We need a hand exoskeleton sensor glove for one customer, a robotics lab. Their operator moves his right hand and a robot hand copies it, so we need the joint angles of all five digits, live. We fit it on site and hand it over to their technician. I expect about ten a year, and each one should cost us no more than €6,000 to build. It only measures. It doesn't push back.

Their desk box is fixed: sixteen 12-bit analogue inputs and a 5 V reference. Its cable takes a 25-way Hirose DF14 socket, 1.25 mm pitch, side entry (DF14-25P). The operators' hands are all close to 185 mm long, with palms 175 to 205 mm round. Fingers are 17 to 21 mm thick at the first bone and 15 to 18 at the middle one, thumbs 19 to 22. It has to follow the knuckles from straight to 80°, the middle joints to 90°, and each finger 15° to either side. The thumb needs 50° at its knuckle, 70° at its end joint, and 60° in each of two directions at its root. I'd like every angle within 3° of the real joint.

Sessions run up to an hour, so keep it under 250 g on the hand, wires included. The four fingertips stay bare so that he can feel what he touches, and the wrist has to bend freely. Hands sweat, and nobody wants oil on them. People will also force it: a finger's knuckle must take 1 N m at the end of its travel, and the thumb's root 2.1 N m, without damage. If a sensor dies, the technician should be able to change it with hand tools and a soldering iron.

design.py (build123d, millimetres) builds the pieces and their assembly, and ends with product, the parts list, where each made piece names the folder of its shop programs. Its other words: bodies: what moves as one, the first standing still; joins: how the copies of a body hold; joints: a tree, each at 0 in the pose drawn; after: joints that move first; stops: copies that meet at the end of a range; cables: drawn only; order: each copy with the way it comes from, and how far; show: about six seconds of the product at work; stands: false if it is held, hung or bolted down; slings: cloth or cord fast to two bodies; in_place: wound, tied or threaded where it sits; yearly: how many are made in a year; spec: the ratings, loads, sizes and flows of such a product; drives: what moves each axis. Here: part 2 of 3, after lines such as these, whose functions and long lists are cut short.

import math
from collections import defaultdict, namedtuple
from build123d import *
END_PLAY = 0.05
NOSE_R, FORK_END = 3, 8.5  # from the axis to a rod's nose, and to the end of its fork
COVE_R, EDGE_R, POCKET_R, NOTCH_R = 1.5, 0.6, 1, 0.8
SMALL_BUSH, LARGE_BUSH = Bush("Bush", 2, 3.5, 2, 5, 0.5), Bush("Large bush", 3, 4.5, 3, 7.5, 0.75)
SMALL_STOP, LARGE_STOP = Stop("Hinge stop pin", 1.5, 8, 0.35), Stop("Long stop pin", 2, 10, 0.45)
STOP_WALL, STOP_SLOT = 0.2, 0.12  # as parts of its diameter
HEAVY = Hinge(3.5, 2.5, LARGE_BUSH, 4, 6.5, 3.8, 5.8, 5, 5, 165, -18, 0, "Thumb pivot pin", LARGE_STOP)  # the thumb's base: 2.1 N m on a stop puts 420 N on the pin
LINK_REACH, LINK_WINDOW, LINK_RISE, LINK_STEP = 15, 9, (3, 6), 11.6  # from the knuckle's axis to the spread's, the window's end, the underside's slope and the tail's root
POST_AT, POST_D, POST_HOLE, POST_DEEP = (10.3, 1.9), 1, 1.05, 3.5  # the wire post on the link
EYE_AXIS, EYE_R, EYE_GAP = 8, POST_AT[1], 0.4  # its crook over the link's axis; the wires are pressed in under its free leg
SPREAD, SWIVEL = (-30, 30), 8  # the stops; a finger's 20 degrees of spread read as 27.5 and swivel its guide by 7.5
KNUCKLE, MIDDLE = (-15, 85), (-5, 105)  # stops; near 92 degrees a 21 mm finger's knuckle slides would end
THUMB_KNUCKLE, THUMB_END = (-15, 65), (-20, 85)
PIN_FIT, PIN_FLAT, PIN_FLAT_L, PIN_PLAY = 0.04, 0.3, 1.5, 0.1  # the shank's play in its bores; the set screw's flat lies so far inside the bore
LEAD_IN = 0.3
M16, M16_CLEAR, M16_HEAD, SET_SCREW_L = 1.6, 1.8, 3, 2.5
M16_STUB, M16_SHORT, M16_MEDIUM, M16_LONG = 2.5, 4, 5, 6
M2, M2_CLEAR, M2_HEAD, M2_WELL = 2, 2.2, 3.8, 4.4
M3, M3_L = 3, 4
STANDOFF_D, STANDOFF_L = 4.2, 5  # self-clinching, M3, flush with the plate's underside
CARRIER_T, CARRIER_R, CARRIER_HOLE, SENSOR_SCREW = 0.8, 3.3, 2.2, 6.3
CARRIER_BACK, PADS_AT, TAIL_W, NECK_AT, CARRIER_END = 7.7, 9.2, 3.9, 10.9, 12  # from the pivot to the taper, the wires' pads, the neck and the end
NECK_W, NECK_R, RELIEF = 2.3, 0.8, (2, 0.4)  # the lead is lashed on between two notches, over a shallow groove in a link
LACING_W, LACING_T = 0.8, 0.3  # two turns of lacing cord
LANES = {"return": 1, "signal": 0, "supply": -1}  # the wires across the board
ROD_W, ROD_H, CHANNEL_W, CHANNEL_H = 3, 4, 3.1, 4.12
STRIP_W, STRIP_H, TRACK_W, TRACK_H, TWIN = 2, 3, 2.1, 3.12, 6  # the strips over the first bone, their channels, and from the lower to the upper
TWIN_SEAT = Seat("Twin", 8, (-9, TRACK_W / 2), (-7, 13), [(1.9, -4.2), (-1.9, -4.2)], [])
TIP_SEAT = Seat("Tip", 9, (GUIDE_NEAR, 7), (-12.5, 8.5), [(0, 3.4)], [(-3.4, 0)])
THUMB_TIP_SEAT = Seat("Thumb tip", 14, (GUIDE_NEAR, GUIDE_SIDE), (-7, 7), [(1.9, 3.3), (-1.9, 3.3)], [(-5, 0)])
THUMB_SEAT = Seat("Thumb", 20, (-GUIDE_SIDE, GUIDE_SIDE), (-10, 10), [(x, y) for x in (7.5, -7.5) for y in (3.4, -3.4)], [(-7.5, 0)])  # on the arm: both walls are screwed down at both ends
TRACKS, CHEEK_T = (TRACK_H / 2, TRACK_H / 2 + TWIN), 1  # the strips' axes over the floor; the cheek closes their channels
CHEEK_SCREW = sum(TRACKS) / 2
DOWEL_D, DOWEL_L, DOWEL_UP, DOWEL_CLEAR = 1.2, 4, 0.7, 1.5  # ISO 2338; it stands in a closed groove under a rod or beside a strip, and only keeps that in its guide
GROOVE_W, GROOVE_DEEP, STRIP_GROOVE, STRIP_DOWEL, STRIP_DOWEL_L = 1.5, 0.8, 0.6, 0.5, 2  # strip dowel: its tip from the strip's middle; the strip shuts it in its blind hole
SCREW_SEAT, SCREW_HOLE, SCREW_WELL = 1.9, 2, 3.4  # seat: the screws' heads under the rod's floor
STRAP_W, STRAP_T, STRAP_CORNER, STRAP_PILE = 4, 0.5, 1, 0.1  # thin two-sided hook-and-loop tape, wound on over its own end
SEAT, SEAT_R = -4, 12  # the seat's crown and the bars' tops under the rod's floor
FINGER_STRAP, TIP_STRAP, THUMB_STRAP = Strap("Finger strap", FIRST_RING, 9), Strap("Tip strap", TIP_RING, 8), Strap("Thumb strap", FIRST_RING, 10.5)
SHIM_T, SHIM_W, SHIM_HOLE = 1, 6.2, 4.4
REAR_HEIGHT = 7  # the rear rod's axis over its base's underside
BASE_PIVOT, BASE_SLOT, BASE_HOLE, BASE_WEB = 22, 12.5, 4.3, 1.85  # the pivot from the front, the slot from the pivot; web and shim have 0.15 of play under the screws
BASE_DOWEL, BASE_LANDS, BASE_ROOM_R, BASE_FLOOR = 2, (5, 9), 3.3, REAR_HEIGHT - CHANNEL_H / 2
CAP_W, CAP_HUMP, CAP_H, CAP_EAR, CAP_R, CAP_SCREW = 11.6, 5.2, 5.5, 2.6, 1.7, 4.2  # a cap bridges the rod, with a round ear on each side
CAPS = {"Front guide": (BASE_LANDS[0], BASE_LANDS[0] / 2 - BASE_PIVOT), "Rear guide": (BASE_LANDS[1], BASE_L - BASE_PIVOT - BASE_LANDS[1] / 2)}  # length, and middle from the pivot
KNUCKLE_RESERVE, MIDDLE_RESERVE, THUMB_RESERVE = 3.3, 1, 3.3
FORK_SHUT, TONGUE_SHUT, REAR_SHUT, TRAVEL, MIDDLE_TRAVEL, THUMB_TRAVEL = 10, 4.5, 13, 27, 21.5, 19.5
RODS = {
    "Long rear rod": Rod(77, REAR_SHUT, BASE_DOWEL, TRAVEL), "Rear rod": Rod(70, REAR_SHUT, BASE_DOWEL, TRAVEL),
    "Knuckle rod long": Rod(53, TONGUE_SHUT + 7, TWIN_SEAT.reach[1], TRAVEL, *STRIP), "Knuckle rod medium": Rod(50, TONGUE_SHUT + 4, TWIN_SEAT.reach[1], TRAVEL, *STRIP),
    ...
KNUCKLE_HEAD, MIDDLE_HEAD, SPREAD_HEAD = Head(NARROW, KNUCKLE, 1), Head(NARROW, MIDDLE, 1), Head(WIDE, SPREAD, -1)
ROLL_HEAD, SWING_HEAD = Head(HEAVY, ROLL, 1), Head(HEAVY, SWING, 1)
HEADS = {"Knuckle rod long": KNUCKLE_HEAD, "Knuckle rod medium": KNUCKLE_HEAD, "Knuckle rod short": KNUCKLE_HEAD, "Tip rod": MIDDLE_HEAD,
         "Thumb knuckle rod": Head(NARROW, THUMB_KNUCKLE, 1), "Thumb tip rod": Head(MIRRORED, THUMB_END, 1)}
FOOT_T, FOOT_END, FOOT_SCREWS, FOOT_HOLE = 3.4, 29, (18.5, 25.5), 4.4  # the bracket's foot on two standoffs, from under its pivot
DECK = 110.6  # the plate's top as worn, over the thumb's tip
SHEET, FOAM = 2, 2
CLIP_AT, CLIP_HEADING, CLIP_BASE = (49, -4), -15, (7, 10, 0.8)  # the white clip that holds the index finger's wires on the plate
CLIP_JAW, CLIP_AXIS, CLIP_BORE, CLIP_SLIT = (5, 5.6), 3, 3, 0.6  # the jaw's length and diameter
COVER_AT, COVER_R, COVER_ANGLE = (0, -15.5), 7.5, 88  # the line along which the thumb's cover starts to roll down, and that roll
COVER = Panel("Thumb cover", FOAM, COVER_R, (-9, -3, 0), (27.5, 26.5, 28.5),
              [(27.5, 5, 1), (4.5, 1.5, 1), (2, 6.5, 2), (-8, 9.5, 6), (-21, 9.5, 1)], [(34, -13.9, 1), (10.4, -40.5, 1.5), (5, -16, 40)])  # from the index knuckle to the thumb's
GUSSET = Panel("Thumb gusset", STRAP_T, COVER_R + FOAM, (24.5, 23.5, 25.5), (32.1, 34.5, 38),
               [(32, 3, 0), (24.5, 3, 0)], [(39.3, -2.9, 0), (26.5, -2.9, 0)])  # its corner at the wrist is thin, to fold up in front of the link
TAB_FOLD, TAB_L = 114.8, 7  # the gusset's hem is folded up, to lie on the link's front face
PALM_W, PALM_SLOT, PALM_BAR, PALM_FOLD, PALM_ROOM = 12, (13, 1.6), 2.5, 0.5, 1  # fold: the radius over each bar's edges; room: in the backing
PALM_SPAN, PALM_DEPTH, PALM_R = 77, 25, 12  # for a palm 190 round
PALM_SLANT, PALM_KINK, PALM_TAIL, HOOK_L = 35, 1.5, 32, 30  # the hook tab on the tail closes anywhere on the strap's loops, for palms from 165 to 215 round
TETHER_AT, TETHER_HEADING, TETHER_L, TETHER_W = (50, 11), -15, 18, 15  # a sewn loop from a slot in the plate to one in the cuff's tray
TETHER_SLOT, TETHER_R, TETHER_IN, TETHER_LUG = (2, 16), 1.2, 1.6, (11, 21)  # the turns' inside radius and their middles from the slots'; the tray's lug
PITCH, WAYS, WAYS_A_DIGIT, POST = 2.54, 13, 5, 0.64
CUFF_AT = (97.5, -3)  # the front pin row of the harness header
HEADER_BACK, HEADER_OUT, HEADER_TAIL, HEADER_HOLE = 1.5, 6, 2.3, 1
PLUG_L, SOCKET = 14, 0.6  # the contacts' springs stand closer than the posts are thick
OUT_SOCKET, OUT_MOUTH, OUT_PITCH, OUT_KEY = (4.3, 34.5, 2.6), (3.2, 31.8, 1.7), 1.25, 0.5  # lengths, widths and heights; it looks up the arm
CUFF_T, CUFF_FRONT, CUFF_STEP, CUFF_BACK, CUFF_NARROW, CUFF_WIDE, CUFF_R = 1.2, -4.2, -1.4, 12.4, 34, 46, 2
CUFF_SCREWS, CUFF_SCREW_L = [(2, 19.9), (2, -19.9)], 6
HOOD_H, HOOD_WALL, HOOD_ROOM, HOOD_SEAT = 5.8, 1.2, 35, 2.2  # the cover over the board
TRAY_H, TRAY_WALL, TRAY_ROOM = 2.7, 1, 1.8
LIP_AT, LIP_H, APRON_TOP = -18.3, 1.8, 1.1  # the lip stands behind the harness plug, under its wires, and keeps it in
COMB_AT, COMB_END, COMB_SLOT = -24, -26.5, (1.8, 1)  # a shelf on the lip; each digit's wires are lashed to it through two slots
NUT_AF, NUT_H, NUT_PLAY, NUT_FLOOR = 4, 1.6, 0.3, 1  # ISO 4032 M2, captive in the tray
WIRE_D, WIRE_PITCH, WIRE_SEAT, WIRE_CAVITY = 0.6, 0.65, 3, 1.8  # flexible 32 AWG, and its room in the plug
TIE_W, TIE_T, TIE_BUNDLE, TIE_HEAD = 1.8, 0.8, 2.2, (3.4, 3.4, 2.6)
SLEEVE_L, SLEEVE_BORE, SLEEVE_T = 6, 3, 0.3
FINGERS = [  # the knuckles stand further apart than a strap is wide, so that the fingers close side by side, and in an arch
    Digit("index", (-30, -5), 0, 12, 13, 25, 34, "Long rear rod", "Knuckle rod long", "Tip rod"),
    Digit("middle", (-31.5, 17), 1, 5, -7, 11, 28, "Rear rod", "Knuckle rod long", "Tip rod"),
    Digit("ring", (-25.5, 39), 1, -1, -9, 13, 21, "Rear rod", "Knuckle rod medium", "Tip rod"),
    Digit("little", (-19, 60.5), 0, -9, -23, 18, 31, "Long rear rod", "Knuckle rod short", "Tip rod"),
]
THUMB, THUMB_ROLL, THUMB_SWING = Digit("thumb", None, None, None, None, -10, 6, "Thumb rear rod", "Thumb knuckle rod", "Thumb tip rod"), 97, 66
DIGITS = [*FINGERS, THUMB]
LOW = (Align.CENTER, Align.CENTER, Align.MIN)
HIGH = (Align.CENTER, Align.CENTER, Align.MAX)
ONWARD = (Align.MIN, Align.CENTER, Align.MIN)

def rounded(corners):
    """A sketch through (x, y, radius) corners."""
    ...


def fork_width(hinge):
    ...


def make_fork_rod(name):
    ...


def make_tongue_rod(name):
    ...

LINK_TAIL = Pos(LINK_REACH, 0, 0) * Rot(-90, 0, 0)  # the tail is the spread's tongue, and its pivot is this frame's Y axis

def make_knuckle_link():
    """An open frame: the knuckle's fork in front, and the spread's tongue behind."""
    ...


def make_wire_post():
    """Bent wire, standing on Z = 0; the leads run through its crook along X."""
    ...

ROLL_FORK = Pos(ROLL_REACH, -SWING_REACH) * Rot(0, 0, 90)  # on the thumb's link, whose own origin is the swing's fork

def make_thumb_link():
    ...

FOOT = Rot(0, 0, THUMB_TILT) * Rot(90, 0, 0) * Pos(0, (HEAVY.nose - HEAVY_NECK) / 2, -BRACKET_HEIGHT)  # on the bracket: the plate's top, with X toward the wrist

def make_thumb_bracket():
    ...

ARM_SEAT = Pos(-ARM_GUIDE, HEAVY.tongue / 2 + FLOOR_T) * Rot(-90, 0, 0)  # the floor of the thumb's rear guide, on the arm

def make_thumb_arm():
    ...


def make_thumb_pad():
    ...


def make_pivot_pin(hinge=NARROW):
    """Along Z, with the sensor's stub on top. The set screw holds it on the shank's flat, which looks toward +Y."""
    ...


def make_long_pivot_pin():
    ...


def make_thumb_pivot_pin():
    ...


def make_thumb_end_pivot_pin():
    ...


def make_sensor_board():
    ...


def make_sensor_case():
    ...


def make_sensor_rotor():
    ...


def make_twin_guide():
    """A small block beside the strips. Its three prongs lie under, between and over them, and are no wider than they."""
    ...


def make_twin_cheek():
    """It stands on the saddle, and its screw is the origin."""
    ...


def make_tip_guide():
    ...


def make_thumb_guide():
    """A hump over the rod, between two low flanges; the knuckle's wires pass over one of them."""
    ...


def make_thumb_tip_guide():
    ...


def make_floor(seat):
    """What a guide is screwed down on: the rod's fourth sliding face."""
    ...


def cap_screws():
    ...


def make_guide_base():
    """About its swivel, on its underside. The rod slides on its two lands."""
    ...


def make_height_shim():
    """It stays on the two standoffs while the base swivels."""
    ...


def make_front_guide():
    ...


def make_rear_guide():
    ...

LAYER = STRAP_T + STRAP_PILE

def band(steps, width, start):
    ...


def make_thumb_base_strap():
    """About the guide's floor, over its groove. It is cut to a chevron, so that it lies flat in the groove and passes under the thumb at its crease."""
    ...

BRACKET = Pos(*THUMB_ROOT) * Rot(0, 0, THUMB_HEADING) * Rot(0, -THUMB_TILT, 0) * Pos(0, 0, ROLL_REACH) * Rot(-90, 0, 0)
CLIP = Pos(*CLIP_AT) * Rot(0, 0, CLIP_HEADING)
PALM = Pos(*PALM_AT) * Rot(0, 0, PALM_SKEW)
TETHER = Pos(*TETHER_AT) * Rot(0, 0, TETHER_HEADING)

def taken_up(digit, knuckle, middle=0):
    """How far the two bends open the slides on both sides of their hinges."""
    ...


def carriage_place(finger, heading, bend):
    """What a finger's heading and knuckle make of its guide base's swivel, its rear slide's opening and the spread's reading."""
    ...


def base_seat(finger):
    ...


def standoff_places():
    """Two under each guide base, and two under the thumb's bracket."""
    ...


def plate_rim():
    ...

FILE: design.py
def plate_outline():
    with BuildSketch() as plate:
        add(plate_rim())
        with Locations(PALM), GridLocations(0, PALM_SPAN, 1, 2):
            RectangleRounded(*PALM_SLOT, EDGE_R, mode=Mode.SUBTRACT)
        with Locations(TETHER):
            RectangleRounded(*TETHER_SLOT, EDGE_R, mode=Mode.SUBTRACT)
    return plate.sketch


def make_hand_plate():
    with BuildPart() as plate:
        with BuildSketch():
            add(plate_outline())
        extrude(amount=-SHEET)
        with Locations(*standoff_places()):
            Hole(STANDOFF_D / 2)
    return plate.part


def backing_outline():
    """Unbroken under the plate, and cut away only for the palm strap and the tether."""
    loop = PALM_SLOT[1] + PALM_BAR + STRAP_T + 2 * PALM_ROOM
    with BuildSketch() as backing:
        add(plate_rim())
        with Locations(PALM), GridLocations(0, PALM_SPAN + loop - PALM_SLOT[1] - PALM_ROOM, 1, 2):
            RectangleRounded(PALM_W + 2 * PALM_ROOM, loop, POCKET_R, mode=Mode.SUBTRACT)
        with Locations(TETHER * Pos(-TETHER_SLOT[0], 0)):
            RectangleRounded(TETHER_L, TETHER_W + 2 * PALM_ROOM, POCKET_R, align=(Align.MIN, Align.CENTER), mode=Mode.SUBTRACT)
    return backing.sketch


def make_backing():
    with BuildPart() as backing:
        with BuildSketch():
            add(backing_outline())
        extrude(amount=-FOAM)
    return backing.part


def hem_outline(panel):
    return rounded([(panel.back[0], 0, 0), *panel.hem, (panel.front[0], 0, 0)])


def skirt_outline(panel):
    return rounded([(panel.back[2], 0, 0), *panel.skirt, (panel.front[2], 0, 0)])


def cover_edge(edge, part):
    """An edge of a panel, that part of the way round the roll."""
    a, b, c = edge
    return a * (1 - part) * (1 - 2 * part) + 4 * b * part * (1 - part) + c * part * (2 * part - 1)


def rolled_panel(panel):
    """About the axis of its roll."""
    stations = [(k / 6, Rot(COVER_ANGLE * k / 6, 0, 0) * Pos(0, 0, panel.radius)) for k in range(7)]
    with BuildPart() as sheet:
        for part, station in stations:
            front, back = cover_edge(panel.front, part), cover_edge(panel.back, part)
            with BuildSketch(Plane(station * Rot(90, 0, 0))):
                with Locations((front, 0)):
                    Rectangle(back - front, panel.thick, align=(Align.MIN, Align.MIN))
        loft()
        for (_, station), outline in ((stations[0], hem_outline(panel)), (stations[-1], skirt_outline(panel))):
            with BuildSketch(Plane(station)):
                add(outline)
            extrude(amount=panel.thick)
    return sheet.part


def make_thumb_cover():
    """A triangle of soft foam. It rolls down from the plate over the web, and is sewn to the thumb's base strap."""
    return rolled_panel(COVER)


TAB_EDGE = Vector(GUSSET.hem[0][:2]) - Vector(GUSSET.back[0], 0)
TAB = Location((GUSSET.back[0], 0), -math.degrees(math.atan2(TAB_EDGE.X, TAB_EDGE.Y)))  # where the fold starts, with Y along it


def tab_outline():
    return rounded([(0, 0, 0), (TAB_L, 0, STRAP_CORNER), (TAB_L, TAB_EDGE.length, STRAP_CORNER), (0, TAB_EDGE.length, 0)])


def make_thumb_gusset():
    """Stretch knit, sewn over the cover's back edge; its tab is glued to the thumb's link."""
    fold = TAB * Pos(0, 0, GUSSET.radius + 2 * STRAP_T)
    with BuildPart() as gusset:
        add(rolled_panel(GUSSET))
        with BuildSketch(Plane(fold * Rot(0, 90, 0))):
            with Locations((STRAP_T, 0)):
                Rectangle(STRAP_T, TAB_EDGE.length, align=Align.MIN)
        revolve(axis=Axis(fold.position, -TAB_EDGE), revolution_arc=TAB_FOLD)
        with BuildSketch(Plane(fold * Rot(0, -TAB_FOLD, 0) * Pos(0, 0, -2 * STRAP_T))):
            add(tab_outline())
        extrude(amount=STRAP_T)
    return gusset.part


PALM_CORNER = Vector(PALM_SPAN / 2 - STRAP_T / 2 - PALM_R, PALM_R - SHEET - FOAM - PALM_DEPTH)  # the middle of the strap's turn round the little finger's side
PALM_UNDER = PALM_CORNER.Y - PALM_R - STRAP_T  # its outer face under the palm
PALM_START = Location((STRAP_T - PALM_CORNER.X, PALM_UNDER - LAYER + STRAP_T / 2), 180)


def palm_steps():
    """Loop tape, with its loops outside: from the end that is sewn back round the thumb side's bar, under the palm, up through the other slot and back.
    Folded so, the tail turns its loops to the strap's; the hook tab is sewn on between them."""
    across, kink, slant = PALM_BAR + PALM_SLOT[1] / 2 + STRAP_PILE - STRAP_T / 2, PALM_KINK + STRAP_T / 2, math.radians(PALM_SLANT)
    side, gaps = STRAP_PILE - PALM_FOLD - PALM_CORNER.Y, (LAYER, 2 * STRAP_T)
    runs = [(across + STRAP_T - gap - 2 * kink * (1 - math.cos(slant))) / math.sin(slant) for gap in gaps]
    laps = [side - SHEET - 2 * kink * math.sin(slant) - run * math.cos(slant) for run in runs]
    over = across - 2 * PALM_FOLD, -90, PALM_FOLD
    return [(STRAP_T, -90, PALM_R + gaps[0]), (laps[0], PALM_SLANT, PALM_KINK), (runs[0], -PALM_SLANT, PALM_KINK), (SHEET, -90, PALM_FOLD), over, (side, 90, PALM_R), (2 * PALM_CORNER.X, 90, PALM_R),
            (side, -90, PALM_FOLD), over, (SHEET, -PALM_SLANT, PALM_KINK), (runs[1], PALM_SLANT, PALM_KINK), (laps[1], -90, PALM_R + gaps[1]), (PALM_TAIL, 0, 0)]


def make_palm_strap():
    return band(palm_steps(), PALM_W, PALM_START)


def make_hook_tab():
    """Hook tape, with its hooks up."""
    with BuildPart() as tab:
        with BuildSketch():
            RectangleRounded(PALM_W, HOOK_L, POCKET_R)
        extrude(amount=-STRAP_T)
    return tab.part


TETHER_RUN = TETHER_L - 2 * TETHER_IN
TETHER_START = Location((TETHER_IN + STRAP_T, TETHER_R + (STRAP_T - SHEET) / 2), 0)
TETHER_STEPS = [(TETHER_RUN - STRAP_T, -180, TETHER_R), (TETHER_RUN, -90, TETHER_R), (LAYER, -90, TETHER_R), (TETHER_RUN - STRAP_T, 0, 0)]  # its ends are sewn over each other on top


def make_cuff_tether():
    """Along Y, from the plate's slot."""
    return band(TETHER_STEPS, TETHER_W, TETHER_START)


# ================================================================ wrist connector: the harness header's front pin row is X = 0
COLUMNS = [(n - (WAYS - 1) / 2) * PITCH for n in range(WAYS)]
HEADER_PINS = [(row * PITCH, y) for y in COLUMNS for row in (0, 1)]
BUNDLES = {digit.name: (k - len(FINGERS) / 2) * WAYS_A_DIGIT * PITCH / 2 for k, digit in enumerate([THUMB, *FINGERS])}  # each lies before its own cavities


def cuff_outline(front=CUFF_FRONT):
    side = [(front, CUFF_NARROW / 2, 1), (CUFF_STEP, CUFF_NARROW / 2, 1), (CUFF_STEP, CUFF_WIDE / 2, CUFF_R), (CUFF_BACK, CUFF_WIDE / 2, CUFF_R)]
    return rounded([*side, *[(x, -y, r) for x, y, r in reversed(side)]])


def make_cuff_board():
    with BuildPart() as board:
        with BuildSketch():
            add(cuff_outline())
            with Locations(*CUFF_SCREWS):
                Circle(M2_CLEAR / 2, mode=Mode.SUBTRACT)
            with Locations(*HEADER_PINS):
                Circle(HEADER_HOLE / 2, mode=Mode.SUBTRACT)
        extrude(amount=CUFF_T)
    return board.part


def make_cuff_tray():
    """Z = 0 is the rim that the board lies on. A thin apron under the plug carries its lip, the wires' shelf and the tether's lug."""
    slot, half = Pos(*CUFF_AT).inverse() * TETHER * Pos(TETHER_L, 0), CUFF_NARROW / 2
    with BuildPart() as tray:
        with BuildSketch():
            add(cuff_outline(CUFF_FRONT - SHEET - TRAY_WALL))
        extrude(amount=-TRAY_H)
        fillet(tray.edges().group_by(Axis.Z)[0], EDGE_R)
        with Locations((CUFF_FRONT + TRAY_WALL, 0, -TRAY_ROOM)):
            Box(CUFF_STEP - CUFF_FRONT, CUFF_NARROW - 2 * TRAY_WALL, TRAY_ROOM, align=ONWARD, mode=Mode.SUBTRACT)
        with Locations((CUFF_STEP, 0, -TRAY_ROOM)):
            Box(CUFF_BACK - CUFF_STEP - TRAY_WALL, CUFF_NARROW - TRAY_WALL, TRAY_ROOM, align=ONWARD, mode=Mode.SUBTRACT)
        with Locations((2 * PITCH, 0, -TRAY_ROOM)):
            Box(CUFF_BACK - 2 * PITCH - TRAY_WALL, CUFF_WIDE - 2 * CUFF_R, TRAY_ROOM, align=ONWARD, mode=Mode.SUBTRACT)
        with Locations((LIP_AT, 0, LIP_H - SHEET)):
            Box(CUFF_FRONT - LEAD_IN - LIP_AT, CUFF_NARROW, APRON_TOP + SHEET - LIP_H, align=ONWARD)
        with BuildSketch(Plane.XY.offset(LIP_H)):
            add(rounded([(LIP_AT, -half, 0), (LIP_AT, half, 0), (COMB_END, half, COVE_R), (COMB_END, -half, COVE_R)]))
            with Locations(slot * Pos(-TETHER_SLOT[0] / 2 - PALM_BAR, 0)):
                RectangleRounded(*TETHER_LUG, COVE_R, align=(Align.MIN, Align.CENTER))
            with Locations(slot):
                RectangleRounded(*TETHER_SLOT, EDGE_R, mode=Mode.SUBTRACT)
            with Locations(*[(COMB_AT, y) for y in BUNDLES.values()]), GridLocations(0, NECK_W + COMB_SLOT[1], 1, 2):
                Rectangle(*COMB_SLOT, mode=Mode.SUBTRACT)
        extrude(amount=-SHEET)
        with BuildSketch(Plane.XY.offset(-NUT_FLOOR)):
            with Locations(*CUFF_SCREWS):
                RegularPolygon((NUT_AF + NUT_PLAY) / 2, 6, major_radius=False)
        extrude(amount=-TRAY_H, mode=Mode.SUBTRACT)
        with Locations(*CUFF_SCREWS):
            Hole(M2_CLEAR / 2)
    return tray.part


def make_cuff_cover():
    """A closed hood on the board. The harness header shuts its front, and the output socket looks out of its back."""
    length = CUFF_BACK - CUFF_STEP
    with BuildPart() as cover:
        with BuildSketch():
            with Locations((CUFF_STEP, 0)):
                RectangleRounded(length, CUFF_WIDE, CUFF_R, align=(Align.MIN, Align.CENTER))
        extrude(amount=HOOD_H)
        fillet(cover.edges().group_by(Axis.Z)[-1], EDGE_R)
        with Locations((CUFF_STEP, 0)):
            Box(length - HOOD_WALL, CUFF_NARROW - HOOD_WALL, HOOD_H - HOOD_WALL, align=ONWARD, mode=Mode.SUBTRACT)
        with Locations((2 * PITCH, 0)):
            Box(length, HOOD_ROOM, OUT_SOCKET[2] + LEAD_IN, align=ONWARD, mode=Mode.SUBTRACT)
        with Locations(*[(x, y, HOOD_H) for x, y in CUFF_SCREWS]):
            CounterBoreHole(M2_CLEAR / 2, M2_WELL / 2, HOOD_H - HOOD_SEAT)
    return cover.part


def make_header_pins():
    """Right-angle pins that point to -X; the first upper one is left out as the plug's key."""
    with BuildPart() as pins:
        for row in (0, 1):
            columns, rise = COLUMNS[row:], (row + 0.5) * PITCH
            with Locations(*[(row * PITCH, y, -HEADER_TAIL) for y in columns]):
                Box(POST, POST, HEADER_TAIL + rise + POST / 2, align=LOW)
            with Locations(*[(row * PITCH, y, rise) for y in columns]):
                Box(row * PITCH + HEADER_BACK + PITCH + HEADER_OUT, POST, POST, align=(Align.MAX, Align.CENTER, Align.CENTER))
    return pins.part


def make_header_bar():
    with BuildPart() as bar:
        with Locations((-HEADER_BACK, 0, 0)):
            Box(PITCH, WAYS * PITCH, 2 * PITCH, align=(Align.MAX, Align.CENTER, Align.MIN))
        add(make_header_pins(), mode=Mode.SUBTRACT)
    return bar.part


def make_harness_plug():
    """A crimp housing; its mating face is X = 0, and the wires enter from -X."""
    with BuildPart() as plug:
        Box(PLUG_L, WAYS * PITCH, 2 * PITCH, align=(Align.MAX, Align.CENTER, Align.MIN))
        with Locations(*[(0, y, (row + 0.5) * PITCH) for row in (0, 1) for y in COLUMNS[row:]]):
            Box(HEADER_OUT + 0.5, POST, SOCKET, align=(Align.MAX, Align.CENTER, Align.CENTER), mode=Mode.SUBTRACT)
        with Locations(*[(-PLUG_L, y, (row + 0.5) * PITCH) for row in (0, 1) for y in COLUMNS]):
            Box(WIRE_SEAT, WIRE_CAVITY, WIRE_CAVITY, align=(Align.MIN, Align.CENTER, Align.CENTER), mode=Mode.SUBTRACT)
        with Locations(*[(-2, y, 2 * PITCH) for y in COLUMNS]):
            Box(8, 1.3, 0.5, align=(Align.MAX, Align.CENTER, Align.MAX), mode=Mode.SUBTRACT)  # the contacts' latch windows
    return plug.part


def make_output_socket():
    """About its mouth, on the board's top. The mouth's lower corners are filled as its key; the contacts are left out"""
    with BuildPart() as socket:
        Box(*OUT_SOCKET, align=(Align.MAX, Align.CENTER, Align.MIN))
        with BuildSketch(Plane.YZ) as mouth:
            with Locations((0, OUT_SOCKET[2] / 2)):
                Rectangle(*OUT_MOUTH[1:])
            chamfer(mouth.vertices().group_by(Axis.Y)[0], OUT_KEY)
        extrude(amount=-OUT_MOUTH[0], mode=Mode.SUBTRACT)
    return socket.part


# ================================================================ standard parts
def make_cap_screw(d, head, length):
    with BuildPart() as screw:
        Cylinder(head / 2, d, align=LOW)
        Cylinder(d / 2, length, align=HIGH)
        ends = screw.edges().filter_by(GeomType.CIRCLE).sort_by(Axis.Z)
        chamfer([ends[0], ends[-1]], 0.1 * d)
        with BuildSketch(Plane.XY.offset(d)):
            RegularPolygon(0.75, 6, major_radius=False)
        extrude(amount=-0.55 * d, mode=Mode.SUBTRACT)
    return screw.part


def make_button_screw():
    with BuildPart() as screw:
        with BuildSketch(Plane.XZ):
            with BuildLine():
                Polyline((1.15, 1.65), (0, 1.65), (0, -M3_L), (M3 / 2 - 0.3, -M3_L), (M3 / 2, 0.3 - M3_L), (M3 / 2, 0), (2.85, 0), (2.85, 0.25))
                RadiusArc((2.85, 0.25), (1.15, 1.65), -3.2)
            make_face()
        revolve(axis=Axis.Z)
        with BuildSketch(Plane.XY.offset(1.65)):
            RegularPolygon(1, 6, major_radius=False)
        extrude(amount=-1.05, mode=Mode.SUBTRACT)
    return screw.part


def make_standoff():
    with BuildPart() as standoff:
        Cylinder(STANDOFF_D / 2, STANDOFF_L, align=LOW)
        Hole(M3 / 2)
    return standoff.part


def make_dowel(length):
    with BuildPart() as dowel:
        Cylinder(DOWEL_D / 2, length, align=LOW)
        chamfer(dowel.edges().filter_by(GeomType.CIRCLE), 0.1 * DOWEL_D)
    return dowel.part


def make_nut():
    with BuildPart() as nut:
        with BuildSketch():
            RegularPolygon(NUT_AF / 2, 6, major_radius=False)
            Circle(M2 / 2, mode=Mode.SUBTRACT)
        extrude(amount=NUT_H)
    return nut.part


def make_set_screw():
    with BuildPart() as screw:
        Cylinder(M16 / 2, SET_SCREW_L, align=HIGH)
        chamfer(screw.edges().filter_by(GeomType.CIRCLE).sort_by(Axis.Z)[0], LEAD_IN)
        with BuildSketch():
            RegularPolygon(0.35, 6, major_radius=False)
        extrude(amount=-1, mode=Mode.SUBTRACT)
    return screw.part


def make_spring_pin(size):
    """Drawn as it sits in its hole, with the slot toward -Y; it is fitted with the slot in the line of the stop's load."""
    with BuildPart() as pin:
        Cylinder(size.d / 2, size.length, align=HIGH)
        chamfer(pin.edges().filter_by(GeomType.CIRCLE), size.taper, STOP_WALL * size.d / 2)
        Hole((0.5 - STOP_WALL) * size.d)
        Box(STOP_SLOT * size.d, size.d, size.length, align=(Align.CENTER, Align.MAX, Align.MAX), mode=Mode.SUBTRACT)
    return pin.part


def make_bush(size):
    with BuildPart() as bush:
        Cylinder(size.outer / 2, size.length - size.collar, align=HIGH)
        chamfer(bush.edges().filter_by(GeomType.CIRCLE).sort_by(Axis.Z)[0], LEAD_IN)
        Cylinder(size.flange / 2, size.collar, align=LOW)
        Hole(size.bore / 2)
    return bush.part


def make_lashing(neck, rows):
    """Drawn closed round a neck so thick under Z = 0 and so many rows of wires over it, without its knot."""
    height = neck + rows * WIRE_PITCH
    with BuildPart() as lashing:
        with BuildSketch(Plane.YZ):
            with Locations((0, height / 2 - neck)):
                RectangleRounded(NECK_W + 2 * LACING_T, height + 2 * LACING_T, LACING_T)
                Rectangle(NECK_W, height, mode=Mode.SUBTRACT)
        extrude(amount=LACING_W / 2, both=True)
    return lashing.part


def make_wire_clip():
    """The wires are pressed in from above, and lie along X."""
    with BuildPart() as clip:
        with Locations((0, 0, CLIP_AXIS)):
            Cylinder(CLIP_JAW[1] / 2, CLIP_JAW[0], rotation=(0, 90, 0))
        fillet(clip.edges().filter_by(GeomType.CIRCLE), EDGE_R)
        with BuildSketch():
            SlotOverall(CLIP_BASE[1], CLIP_BASE[0], rotation=90)
        extrude(amount=CLIP_BASE[2])
        with BuildSketch(Plane.YZ):
            with Locations((0, CLIP_AXIS)):
                Circle(CLIP_BORE / 2)
                Rectangle(CLIP_SLIT, CLIP_JAW[1], align=(Align.CENTER, Align.MIN))
        extrude(amount=CLIP_JAW[0], both=True, mode=Mode.SUBTRACT)
    return clip.part


def make_cable_tie():
    """Drawn closed round a bundle along X, with its head underneath and its tail cut off."""
    with BuildPart() as tie:
        with BuildSketch(Plane.YZ):
            Circle(TIE_BUNDLE / 2 + TIE_T)
            Circle(TIE_BUNDLE / 2, mode=Mode.SUBTRACT)
        extrude(amount=TIE_W / 2, both=True)
        with BuildSketch(Plane.XY.offset(-TIE_BUNDLE / 2 - TIE_T / 4)):
            RectangleRounded(*TIE_HEAD[:2], EDGE_R)
        extrude(amount=-TIE_HEAD[2])
    return tie.part


def make_splice_sleeve():
    with BuildPart() as sleeve:
        with BuildSketch(Plane.YZ):
            Circle(SLEEVE_BORE / 2 + SLEEVE_T)
            Circle(SLEEVE_BORE / 2, mode=Mode.SUBTRACT)
        extrude(amount=SLEEVE_L / 2, both=True)
    return sleeve.part


# ================================================================ where everything stands
PLACES, BODIES = defaultdict(list), defaultdict(list)
JOINS, JOINTS, STOPS, SENSORS = [], [], [], {}
HAND = Pos(0, 0, DECK)
CUFF = HAND * Pos(*CUFF_AT, -LIP_H)
PLUG = CUFF * Pos(-HEADER_BACK - PITCH, 0, CUFF_T)
AHEAD, UP, DOWN = [-1, 0, 0], [0, 0, 1], [0, 0, -1]


def put(piece, body, place):
    """Adds a copy of a piece to a body, and gives the copy's name."""
    PLACES[piece].append(place)
    BODIES[body].append(f"{piece}-{len(PLACES[piece])}")
    return BODIES[body][-1]


def point(frame, *at):
    return [round(v, 3) for v in (frame * Pos(*at)).position]


def way(frame, *toward):
    return [round(v, 5) for v in (frame * Pos(*toward)).position - frame.position]


def step(copies, frame, toward, travel=12):
    return {"put": copies, "from": way(frame, *toward), "travel": travel}


def add_joint(name, kind, on, moves, frame, axis, ends, worn, between):
    """Every joint runs free: the digit that is measured moves it."""
    limits = [round(end - worn, 3) for end in ends]
    JOINTS.append({"name": name, "type": kind, "on": on, "moves": moves, "at": point(frame), "axis": way(frame, *axis), "range": limits, "holds_by": "hand", "lifted": True})
    STOPS.extend({"joint": name, "at": limit, "between": between} for limit in limits)

def add_hinge(name, fork, tongue, fixed, turned, side, head, angle, fork_moves=False):
    """A measuring hinge between fork and tongue, each (body, copy). fixed and turned: their frames, with the pivot along Y.
    side: the sensor's. Gives the steps before and after the tongue goes in."""
    hinge = head.hinge
    outward, width = Rot(-90 * side, 0, 0), fork_width(hinge)
    face, shaft = fixed * outward * Pos(0, 0, width / 2), turned * outward * Rot(0, 0, 180 if side * head.flat > 0 else 0)
    top = face * Rot(0, 0, -side * hinge.lean) * Pos(0, 0, CARRIER_T)
    seats = face * Pos(0, 0, -hinge.cheek) * Rot(180, 0, 0), face * Pos(0, 0, hinge.cheek - width)
    bushes = [put(hinge.bush.name, fork[0], seat) for seat in seats]
    stop_pin = put(hinge.stop_pin.name, fork[0], face * Rot(0, 0, side * (hinge.stop_at - 180)) * Pos(hinge.stop, 0, -END_PLAY))
    pin = put(hinge.pin, tongue[0], shaft)
    set_screw = put("Set screw, thread lock", tongue[0], shaft * Rot(-90, 0, 0) * Pos(0, 0, hinge.bush.bore / 2 - PIN_FLAT + SET_SCREW_L))
    board, case = put("Sensor board", fork[0], top * Pos(0, 0, -CARRIER_T)), put("Angle sensor", fork[0], top)
    rotor = put("Sensor rotor", tongue[0], shaft * Pos(0, 0, width / 2 + CARRIER_T) * Rot(0, 0, hinge.clock))
    screw = put("Link screw, thread lock" if fork[1].startswith(("Knuckle link", "Thumb link")) else "Sensor screw, thread lock", fork[0], top * Pos(SENSOR_SCREW, 0))  # a link's is short: it ends at the gap behind its cheek
    lashing = put("Lead lashing", fork[0], top * Pos(NECK_AT, 0))
    JOINS.extend([*[[one, fork[1], "press"] for one in (*bushes, stop_pin)], [case, board, "solder"], [lashing, board, "tie"]])
    on, moves = (tongue, fork) if fork_moves else (fork, tongue)
    add_joint(name, "hinge", on[0], moves[0], fixed, (0, 1 if fork_moves else -1, 0), head.sweep, angle, [tongue[1], stop_pin])
    SENSORS[name] = fork[0], top * Pos(CARRIER_END, 0, WIRE_PITCH / 2)
    prepare = [*[{"put": [bush], "path": [way(seat, 0, 0, hinge.bush.length - hinge.bush.collar + 0.1), way(fixed, -2 * hinge.heel, 0, 0)]} for bush, seat in zip(bushes, seats)], step([stop_pin], face, UP)]
    close = [step([pin], face, DOWN, 16), step([set_screw], shaft, (0, 1, 0), 6),
             {"group": f"{name} sensor", "steps": [{"put": [board]}, step([case, rotor], face, UP, 5), {"put": [lashing], "in_place": "tied"}]},
             step([f"@{name} sensor"], face, UP, 6), step([screw], face, UP, 8)]
    return prepare, close


def add_slide(name, on, moves, frame, opened, rod, dowel):
    """Opening it carries the outer body toward the fingertip."""
    add_joint(name, "slide", on, moves, frame, AHEAD, (0, RODS[rod.rpartition("-")[0]].travel), opened, [rod, dowel])


def add_guide(body, frame, seat, screw="Guide screw"):
    """A guide with its floor, dowels and screws. Gives the dowels and the steps before and after the rods are laid in."""
    floor, guide = (put(f"{seat.name} {piece}", body, frame) for piece in ("floor", "guide"))
    dowels = [put("Stop dowel", body, frame * Pos(x, y, DOWEL_UP - DOWEL_L)) for x, y in seat.dowels]
    screws = [put(screw, body, frame * Pos(x, y, -SCREW_SEAT) * Rot(180, 0, 0)) for x, y in seat.screws]
    return dowels, [step([floor], frame, UP, 5), step(dowels, frame, UP, 6)], [step([guide], frame, UP), step(screws, frame, DOWN)]


def add_saddle(body, frame, piece, size):
    """Gives the saddle, and the steps after its guide is screwed on."""
    saddle, ring = put(piece, body, frame), size.ring
    liner = put(ring.liner, body, frame * Pos(0, 0, SEAT - SEAT_R))
    strap = put(size.name, body, frame * Pos(0, 0, SEAT - ring.pad - size.radius))
    JOINS.extend([[liner, saddle, "glue"], [strap, saddle, "tie"]])  # threaded through the slot and closed on itself by its hooks
    return saddle, [step([liner], frame, DOWN, 5), {"put": [strap], "in_place": "threaded"}]


def add_twin(body, frame, size):
    """The twin guide on its saddle. Gives its lower and upper dowel, and the steps before and after the strips are laid in from the side."""
    saddle, lining = add_saddle(body, frame, "Finger saddle", size)
    guide, side = put("Twin guide", body, frame), frame * Pos(0, TRACK_W / 2, CHEEK_SCREW) * Rot(90, 0, 0)
    dowels = [put("Strip dowel", body, frame * Pos(0, -STRIP_DOWEL, z) * Rot(90, 0, 0)) for z in TRACKS]
    screws = [put("Block screw", body, frame * Pos(x, y, -SCREW_SEAT) * Rot(180, 0, 0)) for x, y in TWIN_SEAT.screws]
    cheek, keeper = put("Twin cheek", body, side), put("Cheek screw", body, side * Pos(0, 0, -CHEEK_T) * Rot(180, 0, 0))
    before = [{"group": body, "steps": [{"put": [guide]}, step(dowels, side, DOWN, 8)]}, step([f"@{body}"], side, UP)]
    return dowels, before, [step([cheek], side, DOWN, 5), step([keeper], side, DOWN, 8), step([saddle], frame, DOWN, 5), step(screws, frame, DOWN), *lining]


def outer_joint(digit):
    return f"{digit.name} {'end' if digit is THUMB else 'middle'} joint"


def add_bones(digit, knuckle, fork):
    """A digit from its knuckle's hinge outward. Gives the steps before and after that hinge's tongue goes in, and the frames that its wires follow."""
    name, thumb = digit.name, digit is THUMB
    first, saddle, middle_fork, second, tip = (f"{name} {part}" for part in ("knuckle tongue", "saddle", "fork", "tip tongue", "tip saddle"))
    drawn_1, drawn_2 = taken_up(digit, digit.knuckle, digit.middle)
    open_1, open_2 = KNUCKLE_RESERVE + drawn_1, (THUMB_RESERVE if thumb else MIDDLE_RESERVE) + drawn_2
    first_strap, tip_piece, tip_strap, tip_seat = (THUMB_STRAP, "Thumb tip saddle", THUMB_STRAP, THUMB_TIP_SEAT) if thumb else (FINGER_STRAP, "Tip saddle", TIP_STRAP, TIP_SEAT)

    bone_1 = knuckle * Rot(0, -digit.knuckle, 0)
    deck_1 = bone_1 * Pos(-RODS[digit.knuckle_rod].shut - open_1 - TWIN_SEAT.reach[1], 0, -TRACKS[1])
    middle = deck_1 * Pos(TWIN_SEAT.reach[0] - open_2 - FORK_SHUT, 0, TRACKS[0])
    bone_2 = middle * Rot(0, -digit.middle, 0)
    deck_2 = bone_2 * Pos(-TONGUE_SHUT - open_2 - tip_seat.reach[1], 0, -CHANNEL_H / 2)
    tip_frame = deck_2 * Rot(0, 0, 180 * thumb)

    rod_1, rod_2, rod_3 = put(digit.knuckle_rod, first, bone_1), put("Thumb middle rod" if thumb else "Middle rod", middle_fork, middle), put(digit.tip_rod, second, bone_2)
    prepare_1, close_1 = add_hinge(f"{name} knuckle", fork, (first, rod_1), knuckle, bone_1, -1, HEADS[digit.knuckle_rod], digit.knuckle)
    dowels_1, before_1, after_1 = add_twin(saddle, deck_1, first_strap)
    add_slide(f"{name} knuckle slide", first, saddle, deck_1 * Pos(0, 0, TRACKS[1]), open_1, rod_1, dowels_1[1])
    add_slide(f"{name} middle slide", saddle, middle_fork, deck_1 * Pos(0, 0, TRACKS[0]), open_2, rod_2, dowels_1[0])
    prepare_2, close_2 = add_hinge(outer_joint(digit), (middle_fork, rod_2), (second, rod_3), middle, bone_2, 1 if thumb else -1, HEADS[digit.tip_rod], digit.middle)
    tip_saddle, lining = add_saddle(tip, tip_frame, tip_piece, tip_strap)
    dowels_2, before_2, after_2 = add_guide(tip, tip_frame, tip_seat)
    add_slide(f"{name} tip slide", second, tip, deck_2 * Pos(0, 0, CHANNEL_H / 2), open_2, rod_3, dowels_2[0])

    end = [{"put": [rod_2]}, *prepare_2, step([rod_3], middle, AHEAD), *close_2, {"group": tip, "steps": [{"put": [tip_saddle]}, *before_2]}, step([f"@{tip}"], deck_2, DOWN), *after_2, *lining]
    laid_in = [way(deck_1, -CARRIER_END - 2, 0, 0), way(deck_1, 0, 20, 0)]  # from the side, with its sensor ahead of the upper strip
    steps = [step([rod_1], knuckle, AHEAD), *close_1, *before_1, {"group": f"{name} end", "steps": end}, {"put": [f"@{name} end"], "path": laid_in}, *after_1]
    return prepare_1, steps, {"knuckle tongue": bone_1, "saddle": deck_1, "fork": middle}


def add_finger(finger, standoffs):
    """One finger's mechanism from the plate outward. Gives its steps of assembly and the frames that its wires follow."""
    name = finger.name
    base, carriage, link = (f"{name} {part}" for part in ("base", "carriage", "link"))
    swivel, opened, spread = carriage_place(finger, finger.heading, finger.knuckle)
    posts = HAND * base_seat(finger)
    seat = posts * Pos(0, 0, finger.shims * SHIM_T) * Rot(0, 0, swivel)
    pivot = seat * Pos(-BASE_PIVOT - opened - REAR_SHUT, 0, REAR_HEIGHT)
    knuckle = pivot * Rot(0, 0, spread) * Pos(-LINK_REACH, 0)

    shoe = put("Guide base", base, seat)
    dowel = put("Stop dowel", base, seat * Pos(BASE_DOWEL - BASE_PIVOT, 0, BASE_FLOOR + DOWEL_UP - DOWEL_L))
    caps = [put(cap, base, seat * Pos(x, 0, BASE_FLOOR)) for cap, (_, x) in CAPS.items()]
    screws = [put("Guide screw", base, seat * Pos(x, y, BASE_FLOOR + CAP_EAR)) for x, y in cap_screws()]
    shim = put("Height shim", "hand", posts * Pos(0, 0, 0 if finger.shims else STANDOFF_L - SHEET - SHIM_T))
    keepers = [put("Swivel screw, thread lock", "hand", posts * Pos(x, 0, STANDOFF_L - SHEET)) for x in (0, -BASE_SLOT)]
    add_joint(f"{name} swivel", "hinge", "hand", base, seat, UP, (-SWIVEL, SWIVEL), swivel, [shoe, standoffs[1]])

    rod, fork = put(finger.rear_rod, carriage, pivot * Rot(-90, 0, 0)), put("Knuckle link", link, knuckle)
    post = put("Wire post", link, knuckle * Pos(*POST_AT, NOSE_R - POST_DEEP))
    JOINS.append([post, fork, "glue"])  # anaerobic retaining compound
    add_slide(f"{name} rear slide", base, carriage, seat * Pos(0, 0, REAR_HEIGHT), opened, rod, dowel)
    prepare_0, close_0 = add_hinge(f"{name} spread", (carriage, rod), (link, fork), pivot * Rot(-90, 0, 0), knuckle * LINK_TAIL, -1, SPREAD_HEAD, spread)
    prepare_1, bones, frames = add_bones(finger, knuckle, (link, fork))

    mechanism = [{"put": [rod]}, *prepare_0, {"group": link, "steps": [{"put": [fork]}, *prepare_1]}, step([f"@{link}"], pivot, AHEAD), *close_0, *bones, step([post], knuckle, UP)]
    steps = [*[step([one], seat, UP, 8) for one in ((shim, shoe) if finger.shims else (shoe, shim))], step(keepers, seat, UP), step([dowel], seat, UP),
             {"group": name, "steps": mechanism}, step([f"@{name}"], seat, UP, 90), step(caps, seat, UP, 8), step(screws, seat, UP)]
    return steps, {**frames, "link": knuckle, "carriage": pivot}


def add_thumb():
    """The link rolls on the bracket, and the arm swings in the link; the arm is strapped on the metacarpal and carries the rear guide."""
    link, arm, carriage = (f"thumb {part}" for part in ("link", "arm", "carriage"))
    opened = KNUCKLE_RESERVE + taken_up(THUMB, THUMB.knuckle)[0]
    rolled = HAND * BRACKET * Rot(0, THUMB_ROLL, 0)
    swing = rolled * ROLL_FORK.inverse()
    swung = swing * Rot(0, -THUMB_SWING, 0)
    floor = swung * ARM_SEAT
    knuckle = floor * Pos(-THUMB_SEAT.length / 2 - opened - REAR_SHUT, 0, CHANNEL_H / 2)

    bracket, fork, eye = put("Thumb bracket", "hand", HAND * BRACKET), put("Thumb link", link, swing), put("Thumb arm", arm, swung)
    screws = [put("Bracket screw", "hand", HAND * BRACKET * FOOT * Pos(-x, 0, FOOT_T)) for x in FOOT_SCREWS]
    pad, strap = put("Thumb pad", arm, swung * Pos(0, -HEAVY.tongue / 2) * Rot(90, 0, 0)), put("Thumb base strap", arm, floor)
    rod = put(THUMB.rear_rod, carriage, knuckle)
    JOINS.extend([[pad, eye, "glue"], [strap, eye, "tie"]])
    prepare_0, close_0 = add_hinge("thumb roll", (link, fork), ("hand", bracket), rolled, HAND * BRACKET, -1, ROLL_HEAD, THUMB_ROLL, fork_moves=True)
    prepare_1, close_1 = add_hinge("thumb swing", (link, fork), (arm, eye), swing, swung, 1, SWING_HEAD, THUMB_SWING)
    dowels, before, after = add_guide(arm, floor, THUMB_SEAT, "Arm screw")
    add_slide("thumb rear slide", arm, carriage, floor * Pos(0, 0, CHANNEL_H / 2), opened, rod, dowels[0])
    prepare_2, bones, frames = add_bones(THUMB, knuckle, (carriage, rod))

    mechanism = [{"put": [eye]}, *before, {"group": carriage, "steps": [{"put": [rod]}, *prepare_2, *bones]}, step([f"@{carriage}"], floor, UP, 45), *after, step([pad], floor, DOWN, 6),
                 {"group": link, "steps": [{"put": [fork]}, *prepare_0, *prepare_1]}, step([f"@{link}"], swing, (1, 0, 0), 15), *close_1, step([bracket], rolled, AHEAD, 15), *close_0]
    steps = [{"group": "thumb", "steps": mechanism}, {"put": ["@thumb"], "path": [[0, 0, STANDOFF_L - SHEET + 0.5], [80, -30, 0]]}, step(screws, HAND, UP), {"put": [strap], "in_place": "threaded"}]
    return steps, {**frames, "carriage": knuckle, "arm": floor, "link": swing}


put("Hand plate", "hand", HAND)
STANDOFFS = [put("Standoff", "hand", HAND * Pos(place.position.X, place.position.Y, -SHEET)) for place in standoff_places()]
put("Backing", "hand", HAND * Pos(0, 0, -SHEET))
put("Thumb cover", "hand", HAND * Pos(*COVER_AT, -COVER_R))
put("Thumb gusset", "hand", HAND * Pos(*COVER_AT, -COVER_R))
put("Wire clip", "hand", HAND * CLIP)
put("Hook tab", "hand", HAND * PALM * Pos(0, PALM_CORNER.X - PALM_TAIL + HOOK_L / 2, PALM_UNDER))
put("Cuff tether", "hand", HAND * TETHER * Rot(0, 0, -90))
put("Palm strap", "hand", HAND * PALM)
put("Cuff tray", "hand", CUFF)
put("Cuff board", "hand", CUFF)
put("Cuff cover", "hand", CUFF * Pos(0, 0, CUFF_T))
CUFF_SCREW_COPIES = [put("Cuff screw, thread lock", "hand", CUFF * Pos(x, y, CUFF_T + HOOD_SEAT)) for x, y in CUFF_SCREWS]
CUFF_NUT_COPIES = [put("Cuff nut", "hand", CUFF * Pos(x, y, -NUT_FLOOR - NUT_H)) for x, y in CUFF_SCREWS]
put("Harness header", "hand", CUFF * Pos(0, 0, CUFF_T))
put("Harness header pins", "hand", CUFF * Pos(0, 0, CUFF_T))
put("Output socket", "hand", CUFF * Pos(CUFF_BACK, 0, CUFF_T))
put("Harness plug", "hand", PLUG)
STEPS, FRAMES = {}, {}
for k, finger in enumerate(FINGERS):
    STEPS[finger.name], FRAMES[finger.name] = add_finger(finger, STANDOFFS[2 * k:2 * k + 2])
STEPS["thumb"], FRAMES["thumb"] = add_thumb()


# ================================================================ poses
def posed(digit, *angles):
    """The joint values that a digit gives its mechanism: heading, knuckle and middle joint; for the thumb roll, swing, knuckle and end joint."""
    name, (*base, knuckle, middle) = digit.name, angles
    open_1, open_2 = (now - worn for now, worn in zip(taken_up(digit, knuckle, middle), taken_up(digit, digit.knuckle, digit.middle)))
    if digit is THUMB:
        values = {"roll": base[0] - THUMB_ROLL, "swing": base[1] - THUMB_SWING, "rear slide": open_1}
    else:
        now, worn = carriage_place(digit, base[0], knuckle), carriage_place(digit, digit.heading, digit.knuckle)
        values = {joint: a - b for joint, a, b in zip(("swivel", "rear slide", "spread"), now, worn)}
    values.update({"knuckle": knuckle - digit.knuckle, "knuckle slide": open_1, "middle slide": open_2, "tip slide": open_2})
    return {**{f"{name} {joint}": round(value, 2) for joint, value in values.items()}, outer_joint(digit): middle - digit.middle}


def hand_pose(*angles):
    """Each digit's angles, from the index finger to the thumb."""
    return {joint: value for digit, own in zip(DIGITS, angles) for joint, value in posed(digit, *own).items()}


LAID_OUT, MADE_ROOM = (50, 80, 0, 0), 18  # the thumb beside the palm; a finger's spread to make room for its neighbour
FLAT = hand_pose((0, 0, 0), (0, 0, 0), (0, 0, 0), (0, 0, 0), LAID_OUT)  # the fingers side by side
OPEN = hand_pose((24, 0, 0), (5, 0, 0), (-9, 0, 0), (-24, 0, 0), (50, 54, 0, 0))
HALF_FIST = hand_pose((0, 45, 50), (0, 45, 50), (0, 45, 50), (0, 45, 50), (62, 68, 10, 15))
FIST = hand_pose((0, 85, 95), (0, 85, 95), (0, 85, 95), (0, 85, 95), (62, 68, 20, 30))
PINCH = hand_pose((10, 50, 50), (0, 10, 15), (-5, 5, 15), (-17, 0, 15), (83, 72, 15, 25))
WORN = dict.fromkeys(FLAT, 0)


def aside(finger):
    """A finger bent down at its knuckle, with the others straight and spread away from it."""
    away = [MADE_ROOM * (FINGERS.index(finger) > k) - MADE_ROOM * (FINGERS.index(finger) < k) for k in range(len(FINGERS))]
    return hand_pose(*[(other.fan + turn, 0 if turn else KNUCKLE[1], 0) for other, turn in zip(FINGERS, away)], LAID_OUT)


# A bend draws out the slides on both sides of its hinge, and a finger spreads only as far as its neighbours let it.
# So each of these joints has its whole range in the pose of a hand that gives it the room.
AFTER = {
    **{f"{finger.name} {joint}": aside(finger) for finger in FINGERS for joint in ("swivel", "spread")},
    **{outer_joint(finger): posed(finger, finger.heading, finger.knuckle, MIDDLE[1]) for finger in FINGERS},
    "index knuckle": {**posed(THUMB, *LAID_OUT), **posed(FINGERS[0], FINGERS[0].fan, KNUCKLE[1], FINGERS[0].middle)},
    "little knuckle slide": posed(FINGERS[-1], FINGERS[-1].heading, 0, FINGERS[-1].middle),
    "thumb swing": posed(THUMB, *LAID_OUT),
    "thumb knuckle": posed(THUMB, *LAID_OUT[:2], THUMB_KNUCKLE[1], 0),
    "thumb end joint": posed(THUMB, THUMB_ROLL, THUMB_SWING, THUMB.knuckle, THUMB_END[1]),
}

# ================================================================ wires
# Each sensor's three wires are soldered to its board and leave it side by side. Those from the outer joint loop once over it, follow the upper strip and
# pass the wire post; the loop pays out what a fist draws along the finger. Over the plate the leads wind low from side to side, and straighten as the knuckles go ahead.
# The others join them, under a tie or in the sleeve where the digit's supplies and returns are spliced.
# Every lead is lashed to its sensor's board and to the cuff's tray, so that neither a pull nor bending reaches a joint or a crimp.
LOOP = [(15.5, -7, 3.5), (13.5, -12, 5), (6, -13.5, 6.5), (-1, -10.5, 8), (-2, -4.5, 9.5), (3, -0.5, 10), (10, 0, 10.5)]  # beside the outer joint's fork
ALONG = [("saddle", (0, 0, 12.2)), ("knuckle tongue", (-2, 0, 6.5))]
ARCHES = {  # from the wire post to the sleeve
    "little": [(-3, 50, 21), (0, 35, 27), (9, 21, 29), (28, 18, 28), (46, 15, 22), (59, 10.5, 13)],
    "ring": [(-9, 30, 22), (-3, 14, 28), (8, -3, 28), (24, -11, 26), (43, -4, 19), (58, 2, 9)],
    "middle": [(-12, 17, 19), (0, 15, 22), (10, 5, 19), (18, -12, 23), (32, -20, 22), (47, -13, 15), (58, -5, 9)],
    "index": [(-15, 0, 19), (-4, 7, 23), (7, 1, 23), (14, -9, 17), (25, -5, 21), (35, 3, 18), (41, 0, 7), (*CLIP_AT, CLIP_AXIS + WIRE_PITCH / 2), (61, -9, 4.5)],
}
KNUCKLE_LEAD = [("link", (15.5, -6, 4.5)), ("link", (19, -5, 9.5))]  # from the knuckle's sensor to the tie
BRANCHES = {  # from the spread's sensor to the sleeve
    "little": [(9, 55, 16), (12, 47, 25), (12, 34, 22), (21, 26, 15), (34, 24, 16), (47, 19, 21)], "ring": [(5, 37, 16), (9, 29, 23), (11, 13, 24), (24, 3, 25), (37, 9, 20), (49, 8, 14)],
    "middle": [(0, 18, 15), (9, 21, 20), (18, 13, 17), (22, -2, 17), (30, -12, 23), (45, -9, 18)], "index": [(-2, -3, 14), (3, -13, 16), (18, -22, 19), (38, -24, 17), (51, -21, 11), (54, -12, 6)],
}
THUMB_ROUTE = [("carriage", (12, 3, 6)), ("arm", (6, 6.5, 7.5)), ("arm", (20, 7, 8)), ("hand", (55, -29, -8)), ("hand", (65, -29, -3)),
               ("hand", (64, -27, 7)), ("hand", (56.5, -22.5, 7.5)), ("hand", (63.5, -17.5, 4.5))]
THUMB_BRANCHES = {  # the two leads from the link stand in service loops outside its sweep, which pay out as the thumb rolls across the palm
    "knuckle": [("carriage", (16, -4.8, 4.5)), ("carriage", (20, -0.5, 6.5))],
    "swing": [("link", (15, 7, -5)), ("hand", (35, -34, 8)), ("hand", (37, -33, 14)), ("hand", (48, -27, 13))],
    "roll": [("link", (31, -4, -5)), ("hand", (28, -28, 5)), ("hand", (35, -29, 4)), ("hand", (51, -23, 13)), ("hand", (56, -19, 11))],
}
TIED_AT, CLIPPED = 1, "index"  # the point of an arch at which the knuckle's wires join it; the digit whose wires lie in the clip
YELLOW, BLACK = "#f0c864 plastic", "black plastic"
LOOMS = {name: ("knuckle", "outer", "supply", "spread", "return") for name in ("little", "ring", "middle", "index")} | {"thumb": ("knuckle", "outer", "supply", "swing", "roll")}
CAVITIES = {key: (COLUMNS[-1 - k // 2], k % 2) for k, key in enumerate((name, wire) for name, wires in LOOMS.items() for wire in wires)}  # column and row
SHARED_RETURN = ("index", "return")  # the thumb's return is crimped in with it, which leaves one cavity for the key
CABLES, TIES = [], []


def mark(body, frame, *at):
    return [body, point(frame, *at), way(frame, 1, 0, 0)]


def stations(start, route, end):
    """A frame at each (body, point) of a route, with X along it, carried on from the start's without a twist."""
    points, up, frames = [start.position, *[at for _, at in route], end], Plane(start).z_dir, []
    for (body, here), before, after in zip(route, points, points[2:]):
        ahead = ((here - before).normalized() + (after - here).normalized()).normalized()
        up = (up - ahead * up.dot(ahead)).normalized()
        frames.append((body, Location(Plane(here, ahead, up))))
    return frames


def straight_through(station, length):
    return [(station[0], station[1] * Pos(k * length / 2, 0)) for k in (-1, 1)]


def add_loom(digit):
    name, thumb, frames = digit.name, digit is THUMB, {**FRAMES[digit.name], "hand": HAND}

    def places(route):
        return [(part if part == "hand" else f"{name} {part}", (frames[part] * Pos(at)).position) for part, at in route]

    def into_plug(wire):
        key = (name, wire) if (name, wire) in CAVITIES else SHARED_RETURN
        (y, row), share = CAVITIES[key], (key == SHARED_RETURN) * (-1 if thumb else 1) * WIRE_PITCH / 2
        lane = 1 - (list(CAVITIES).index(key) - list(CAVITIES).index(SHARED_RETURN if thumb else (name, LOOMS[name][0]))) // 2
        return [*[mark("hand", shelf, k * LACING_W / 2, lane * WIRE_PITCH, (row + 0.5) * WIRE_PITCH) for k in (-1, 1)],
                *[mark("hand", PLUG, x - PLUG_L, y + share, (row + 0.5) * PITCH) for x in (0, WIRE_SEAT)]]

    shelf = CUFF * Pos(COMB_AT, BUNDLES[name], LIP_H)
    eye = [] if thumb else [("link", (POST_AT[0], 0, EYE_AXIS))]
    along = [*[("fork", (x, -y if thumb else y, z)) for x, y, z in LOOP], *ALONG, *eye]
    whole = stations(SENSORS[outer_joint(digit)][1], places([*along, *(THUMB_ROUTE if thumb else [("hand", at) for at in ARCHES[name]])]), shelf.position)
    lead, arch = whole[:len(along)], whole[len(along):]
    if not thumb:
        arch[:TIED_AT] = [(f"{name} link", frame) for _, frame in arch[:TIED_AT]]  # the arch's front goes ahead with the knuckle
    tie, sleeve = arch[TIED_AT], arch[-1]
    clip = straight_through(("hand", HAND * CLIP * Pos(0, 0, ARCHES[name][-2][2])), CLIP_JAW[0]) if name == CLIPPED else arch[-2:-1]
    trunk = [*straight_through(tie, TIE_W), *arch[TIED_AT + 1:-2], *clip, *straight_through(sleeve, SLEEVE_L)]
    runs = {"outer": (outer_joint(digit), [*lead, *arch[:TIED_AT], *trunk])}
    for wire, route in (THUMB_BRANCHES if thumb else {"knuckle": KNUCKLE_LEAD, "spread": [("hand", at) for at in BRANCHES[name]]}).items():
        joined = trunk if wire == "knuckle" else trunk[-2:]
        runs[wire] = f"{name} {wire}", [*stations(SENSORS[f"{name} {wire}"][1], places(route), joined[0][1].position), *joined]
    TIES.extend([put("Cable tie", tie[0], tie[1] * Pos(0, 0, -WIRE_PITCH / 2)), put("Splice sleeve", "hand", sleeve[1] * Pos(0, 0, (1 - len(runs)) * WIRE_PITCH / 2))])
    TIES.append(put("Loom lashing", "hand", shelf))
    JOINS.append([TIES[-1], "Cuff tray-1", "tie"])
    for row, (wire, (sensor, route)) in enumerate(runs.items()):
        body, outlet = SENSORS[sensor]
        for net, lane in LANES.items():
            marks = [mark(body, outlet, PADS_AT - CARRIER_END, lane, 0), mark(body, outlet, 0, lane * WIRE_PITCH, 0)]
            marks += [mark(*station, 0, lane * WIRE_PITCH, -row * WIRE_PITCH * (station in trunk)) for station in route]
            if net != "signal" and row:
                marks[-1] = mark(*sleeve, SLEEVE_L / 2, lane * WIRE_PITCH, 0)
            else:
                marks += into_plug(wire if net == "signal" else net)
            CABLES.append({"d": WIRE_D, "finish": BLACK if net == "return" else YELLOW, "through": marks})


for digit in DIGITS:
    add_loom(digit)

if __name__ == "__main__":

    def copies(piece, shape):
        return [place * shape for place in PLACES[piece]]

    button_screw, short_screw, medium_screw = make_button_screw(), *(make_cap_screw(M16, M16_HEAD, length) for length in (M16_SHORT, M16_MEDIUM))
    assembly = Compound(children=[
        *copies("Hand plate", make_hand_plate()),  # Hand plate
        *copies("Standoff", make_standoff()),  # Standoff
        *copies("Backing", make_backing()),  # Backing
        *copies("Thumb cover", make_thumb_cover()),  # Thumb cover
        *copies("Thumb gusset", make_thumb_gusset()),  # Thumb gusset
        *copies("Cuff tether", make_cuff_tether()),  # Cuff tether
        *copies("Palm strap", make_palm_strap()),  # Palm strap
        *copies("Hook tab", make_hook_tab()),  # Hook tab
        *copies("Thumb bracket", make_thumb_bracket()),  # Thumb bracket
        *copies("Bracket screw", button_screw),  # Bracket screw
        *copies("Thumb link", make_thumb_link()),  # Thumb link
        *copies("Thumb arm", make_thumb_arm()),  # Thumb arm
        *copies("Thumb pad", make_thumb_pad()),  # Thumb pad
        *copies("Thumb base strap", make_thumb_base_strap()),  # Thumb base strap
        *copies("Guide base", make_guide_base()),  # Guide base
        *copies("Height shim", make_height_shim()),  # Height shim
        *copies("Swivel screw, thread lock", button_screw),  # Swivel screw, thread lock
        *copies("Front guide", make_front_guide()),  # Front guide
        *copies("Rear guide", make_rear_guide()),  # Rear guide
        *copies("Long rear rod", make_fork_rod("Long rear rod")),  # Long rear rod
        *copies("Rear rod", make_fork_rod("Rear rod")),  # Rear rod
        *copies("Thumb rear rod", make_fork_rod("Thumb rear rod")),  # Thumb rear rod
        *copies("Middle rod", make_fork_rod("Middle rod")),  # Middle rod
        *copies("Thumb middle rod", make_fork_rod("Thumb middle rod")),  # Thumb middle rod
        *copies("Knuckle rod long", make_tongue_rod("Knuckle rod long")),  # Knuckle rod long
        *copies("Knuckle rod medium", make_tongue_rod("Knuckle rod medium")),  # Knuckle rod medium
        *copies("Knuckle rod short", make_tongue_rod("Knuckle rod short")),  # Knuckle rod short
        *copies("Thumb knuckle rod", make_tongue_rod("Thumb knuckle rod")),  # Thumb knuckle rod
        *copies("Tip rod", make_tongue_rod("Tip rod")),  # Tip rod
        *copies("Thumb tip rod", make_tongue_rod("Thumb tip rod")),  # Thumb tip rod
        *copies("Knuckle link", make_knuckle_link()),  # Knuckle link
        *copies("Wire post", make_wire_post()),  # Wire post
        *copies("Bush", make_bush(SMALL_BUSH)),  # Bush
        *copies("Large bush", make_bush(LARGE_BUSH)),  # Large bush
        *copies("Hinge stop pin", make_spring_pin(SMALL_STOP)),  # Hinge stop pin
        *copies("Long stop pin", make_spring_pin(LARGE_STOP)),  # Long stop pin
        *copies("Pivot pin", make_pivot_pin()),  # Pivot pin
        *copies("Long pivot pin", make_long_pivot_pin()),  # Long pivot pin
        *copies("Thumb pivot pin", make_thumb_pivot_pin()),  # Thumb pivot pin
        *copies("Thumb end pivot pin", make_thumb_end_pivot_pin()),  # Thumb end pivot pin
        *copies("Set screw, thread lock", make_set_screw()),  # Set screw, thread lock
        *copies("Sensor board", make_sensor_board()),  # Sensor board
        *copies("Angle sensor", make_sensor_case()),  # Angle sensor
        *copies("Sensor rotor", make_sensor_rotor()),  # Sensor rotor
        *copies("Sensor screw, thread lock", short_screw),  # Sensor screw, thread lock
        *copies("Link screw, thread lock", make_cap_screw(M16, M16_HEAD, M16_STUB)),  # Link screw, thread lock
        *copies("Twin guide", make_twin_guide()),  # Twin guide
        *copies("Tip guide", make_tip_guide()),  # Tip guide
        *copies("Thumb guide", make_thumb_guide()),  # Thumb guide
        *copies("Thumb tip guide", make_thumb_tip_guide()),  # Thumb tip guide
        *copies("Twin cheek", make_twin_cheek()),  # Twin cheek
        *copies("Cheek screw", medium_screw),  # Cheek screw
        *copies("Arm screw", medium_screw),  # Arm screw
        *copies("Block screw", short_screw),  # Block screw
        *copies("Tip floor", make_floor(TIP_SEAT)),  # Tip floor
        *copies("Thumb floor", make_floor(THUMB_SEAT)),  # Thumb floor
        *copies("Thumb tip floor", make_floor(THUMB_TIP_SEAT)),  # Thumb tip floor
        *copies("Stop dowel", make_dowel(DOWEL_L)),  # Stop dowel
        *copies("Strip dowel", make_dowel(STRIP_DOWEL_L)),  # Strip dowel
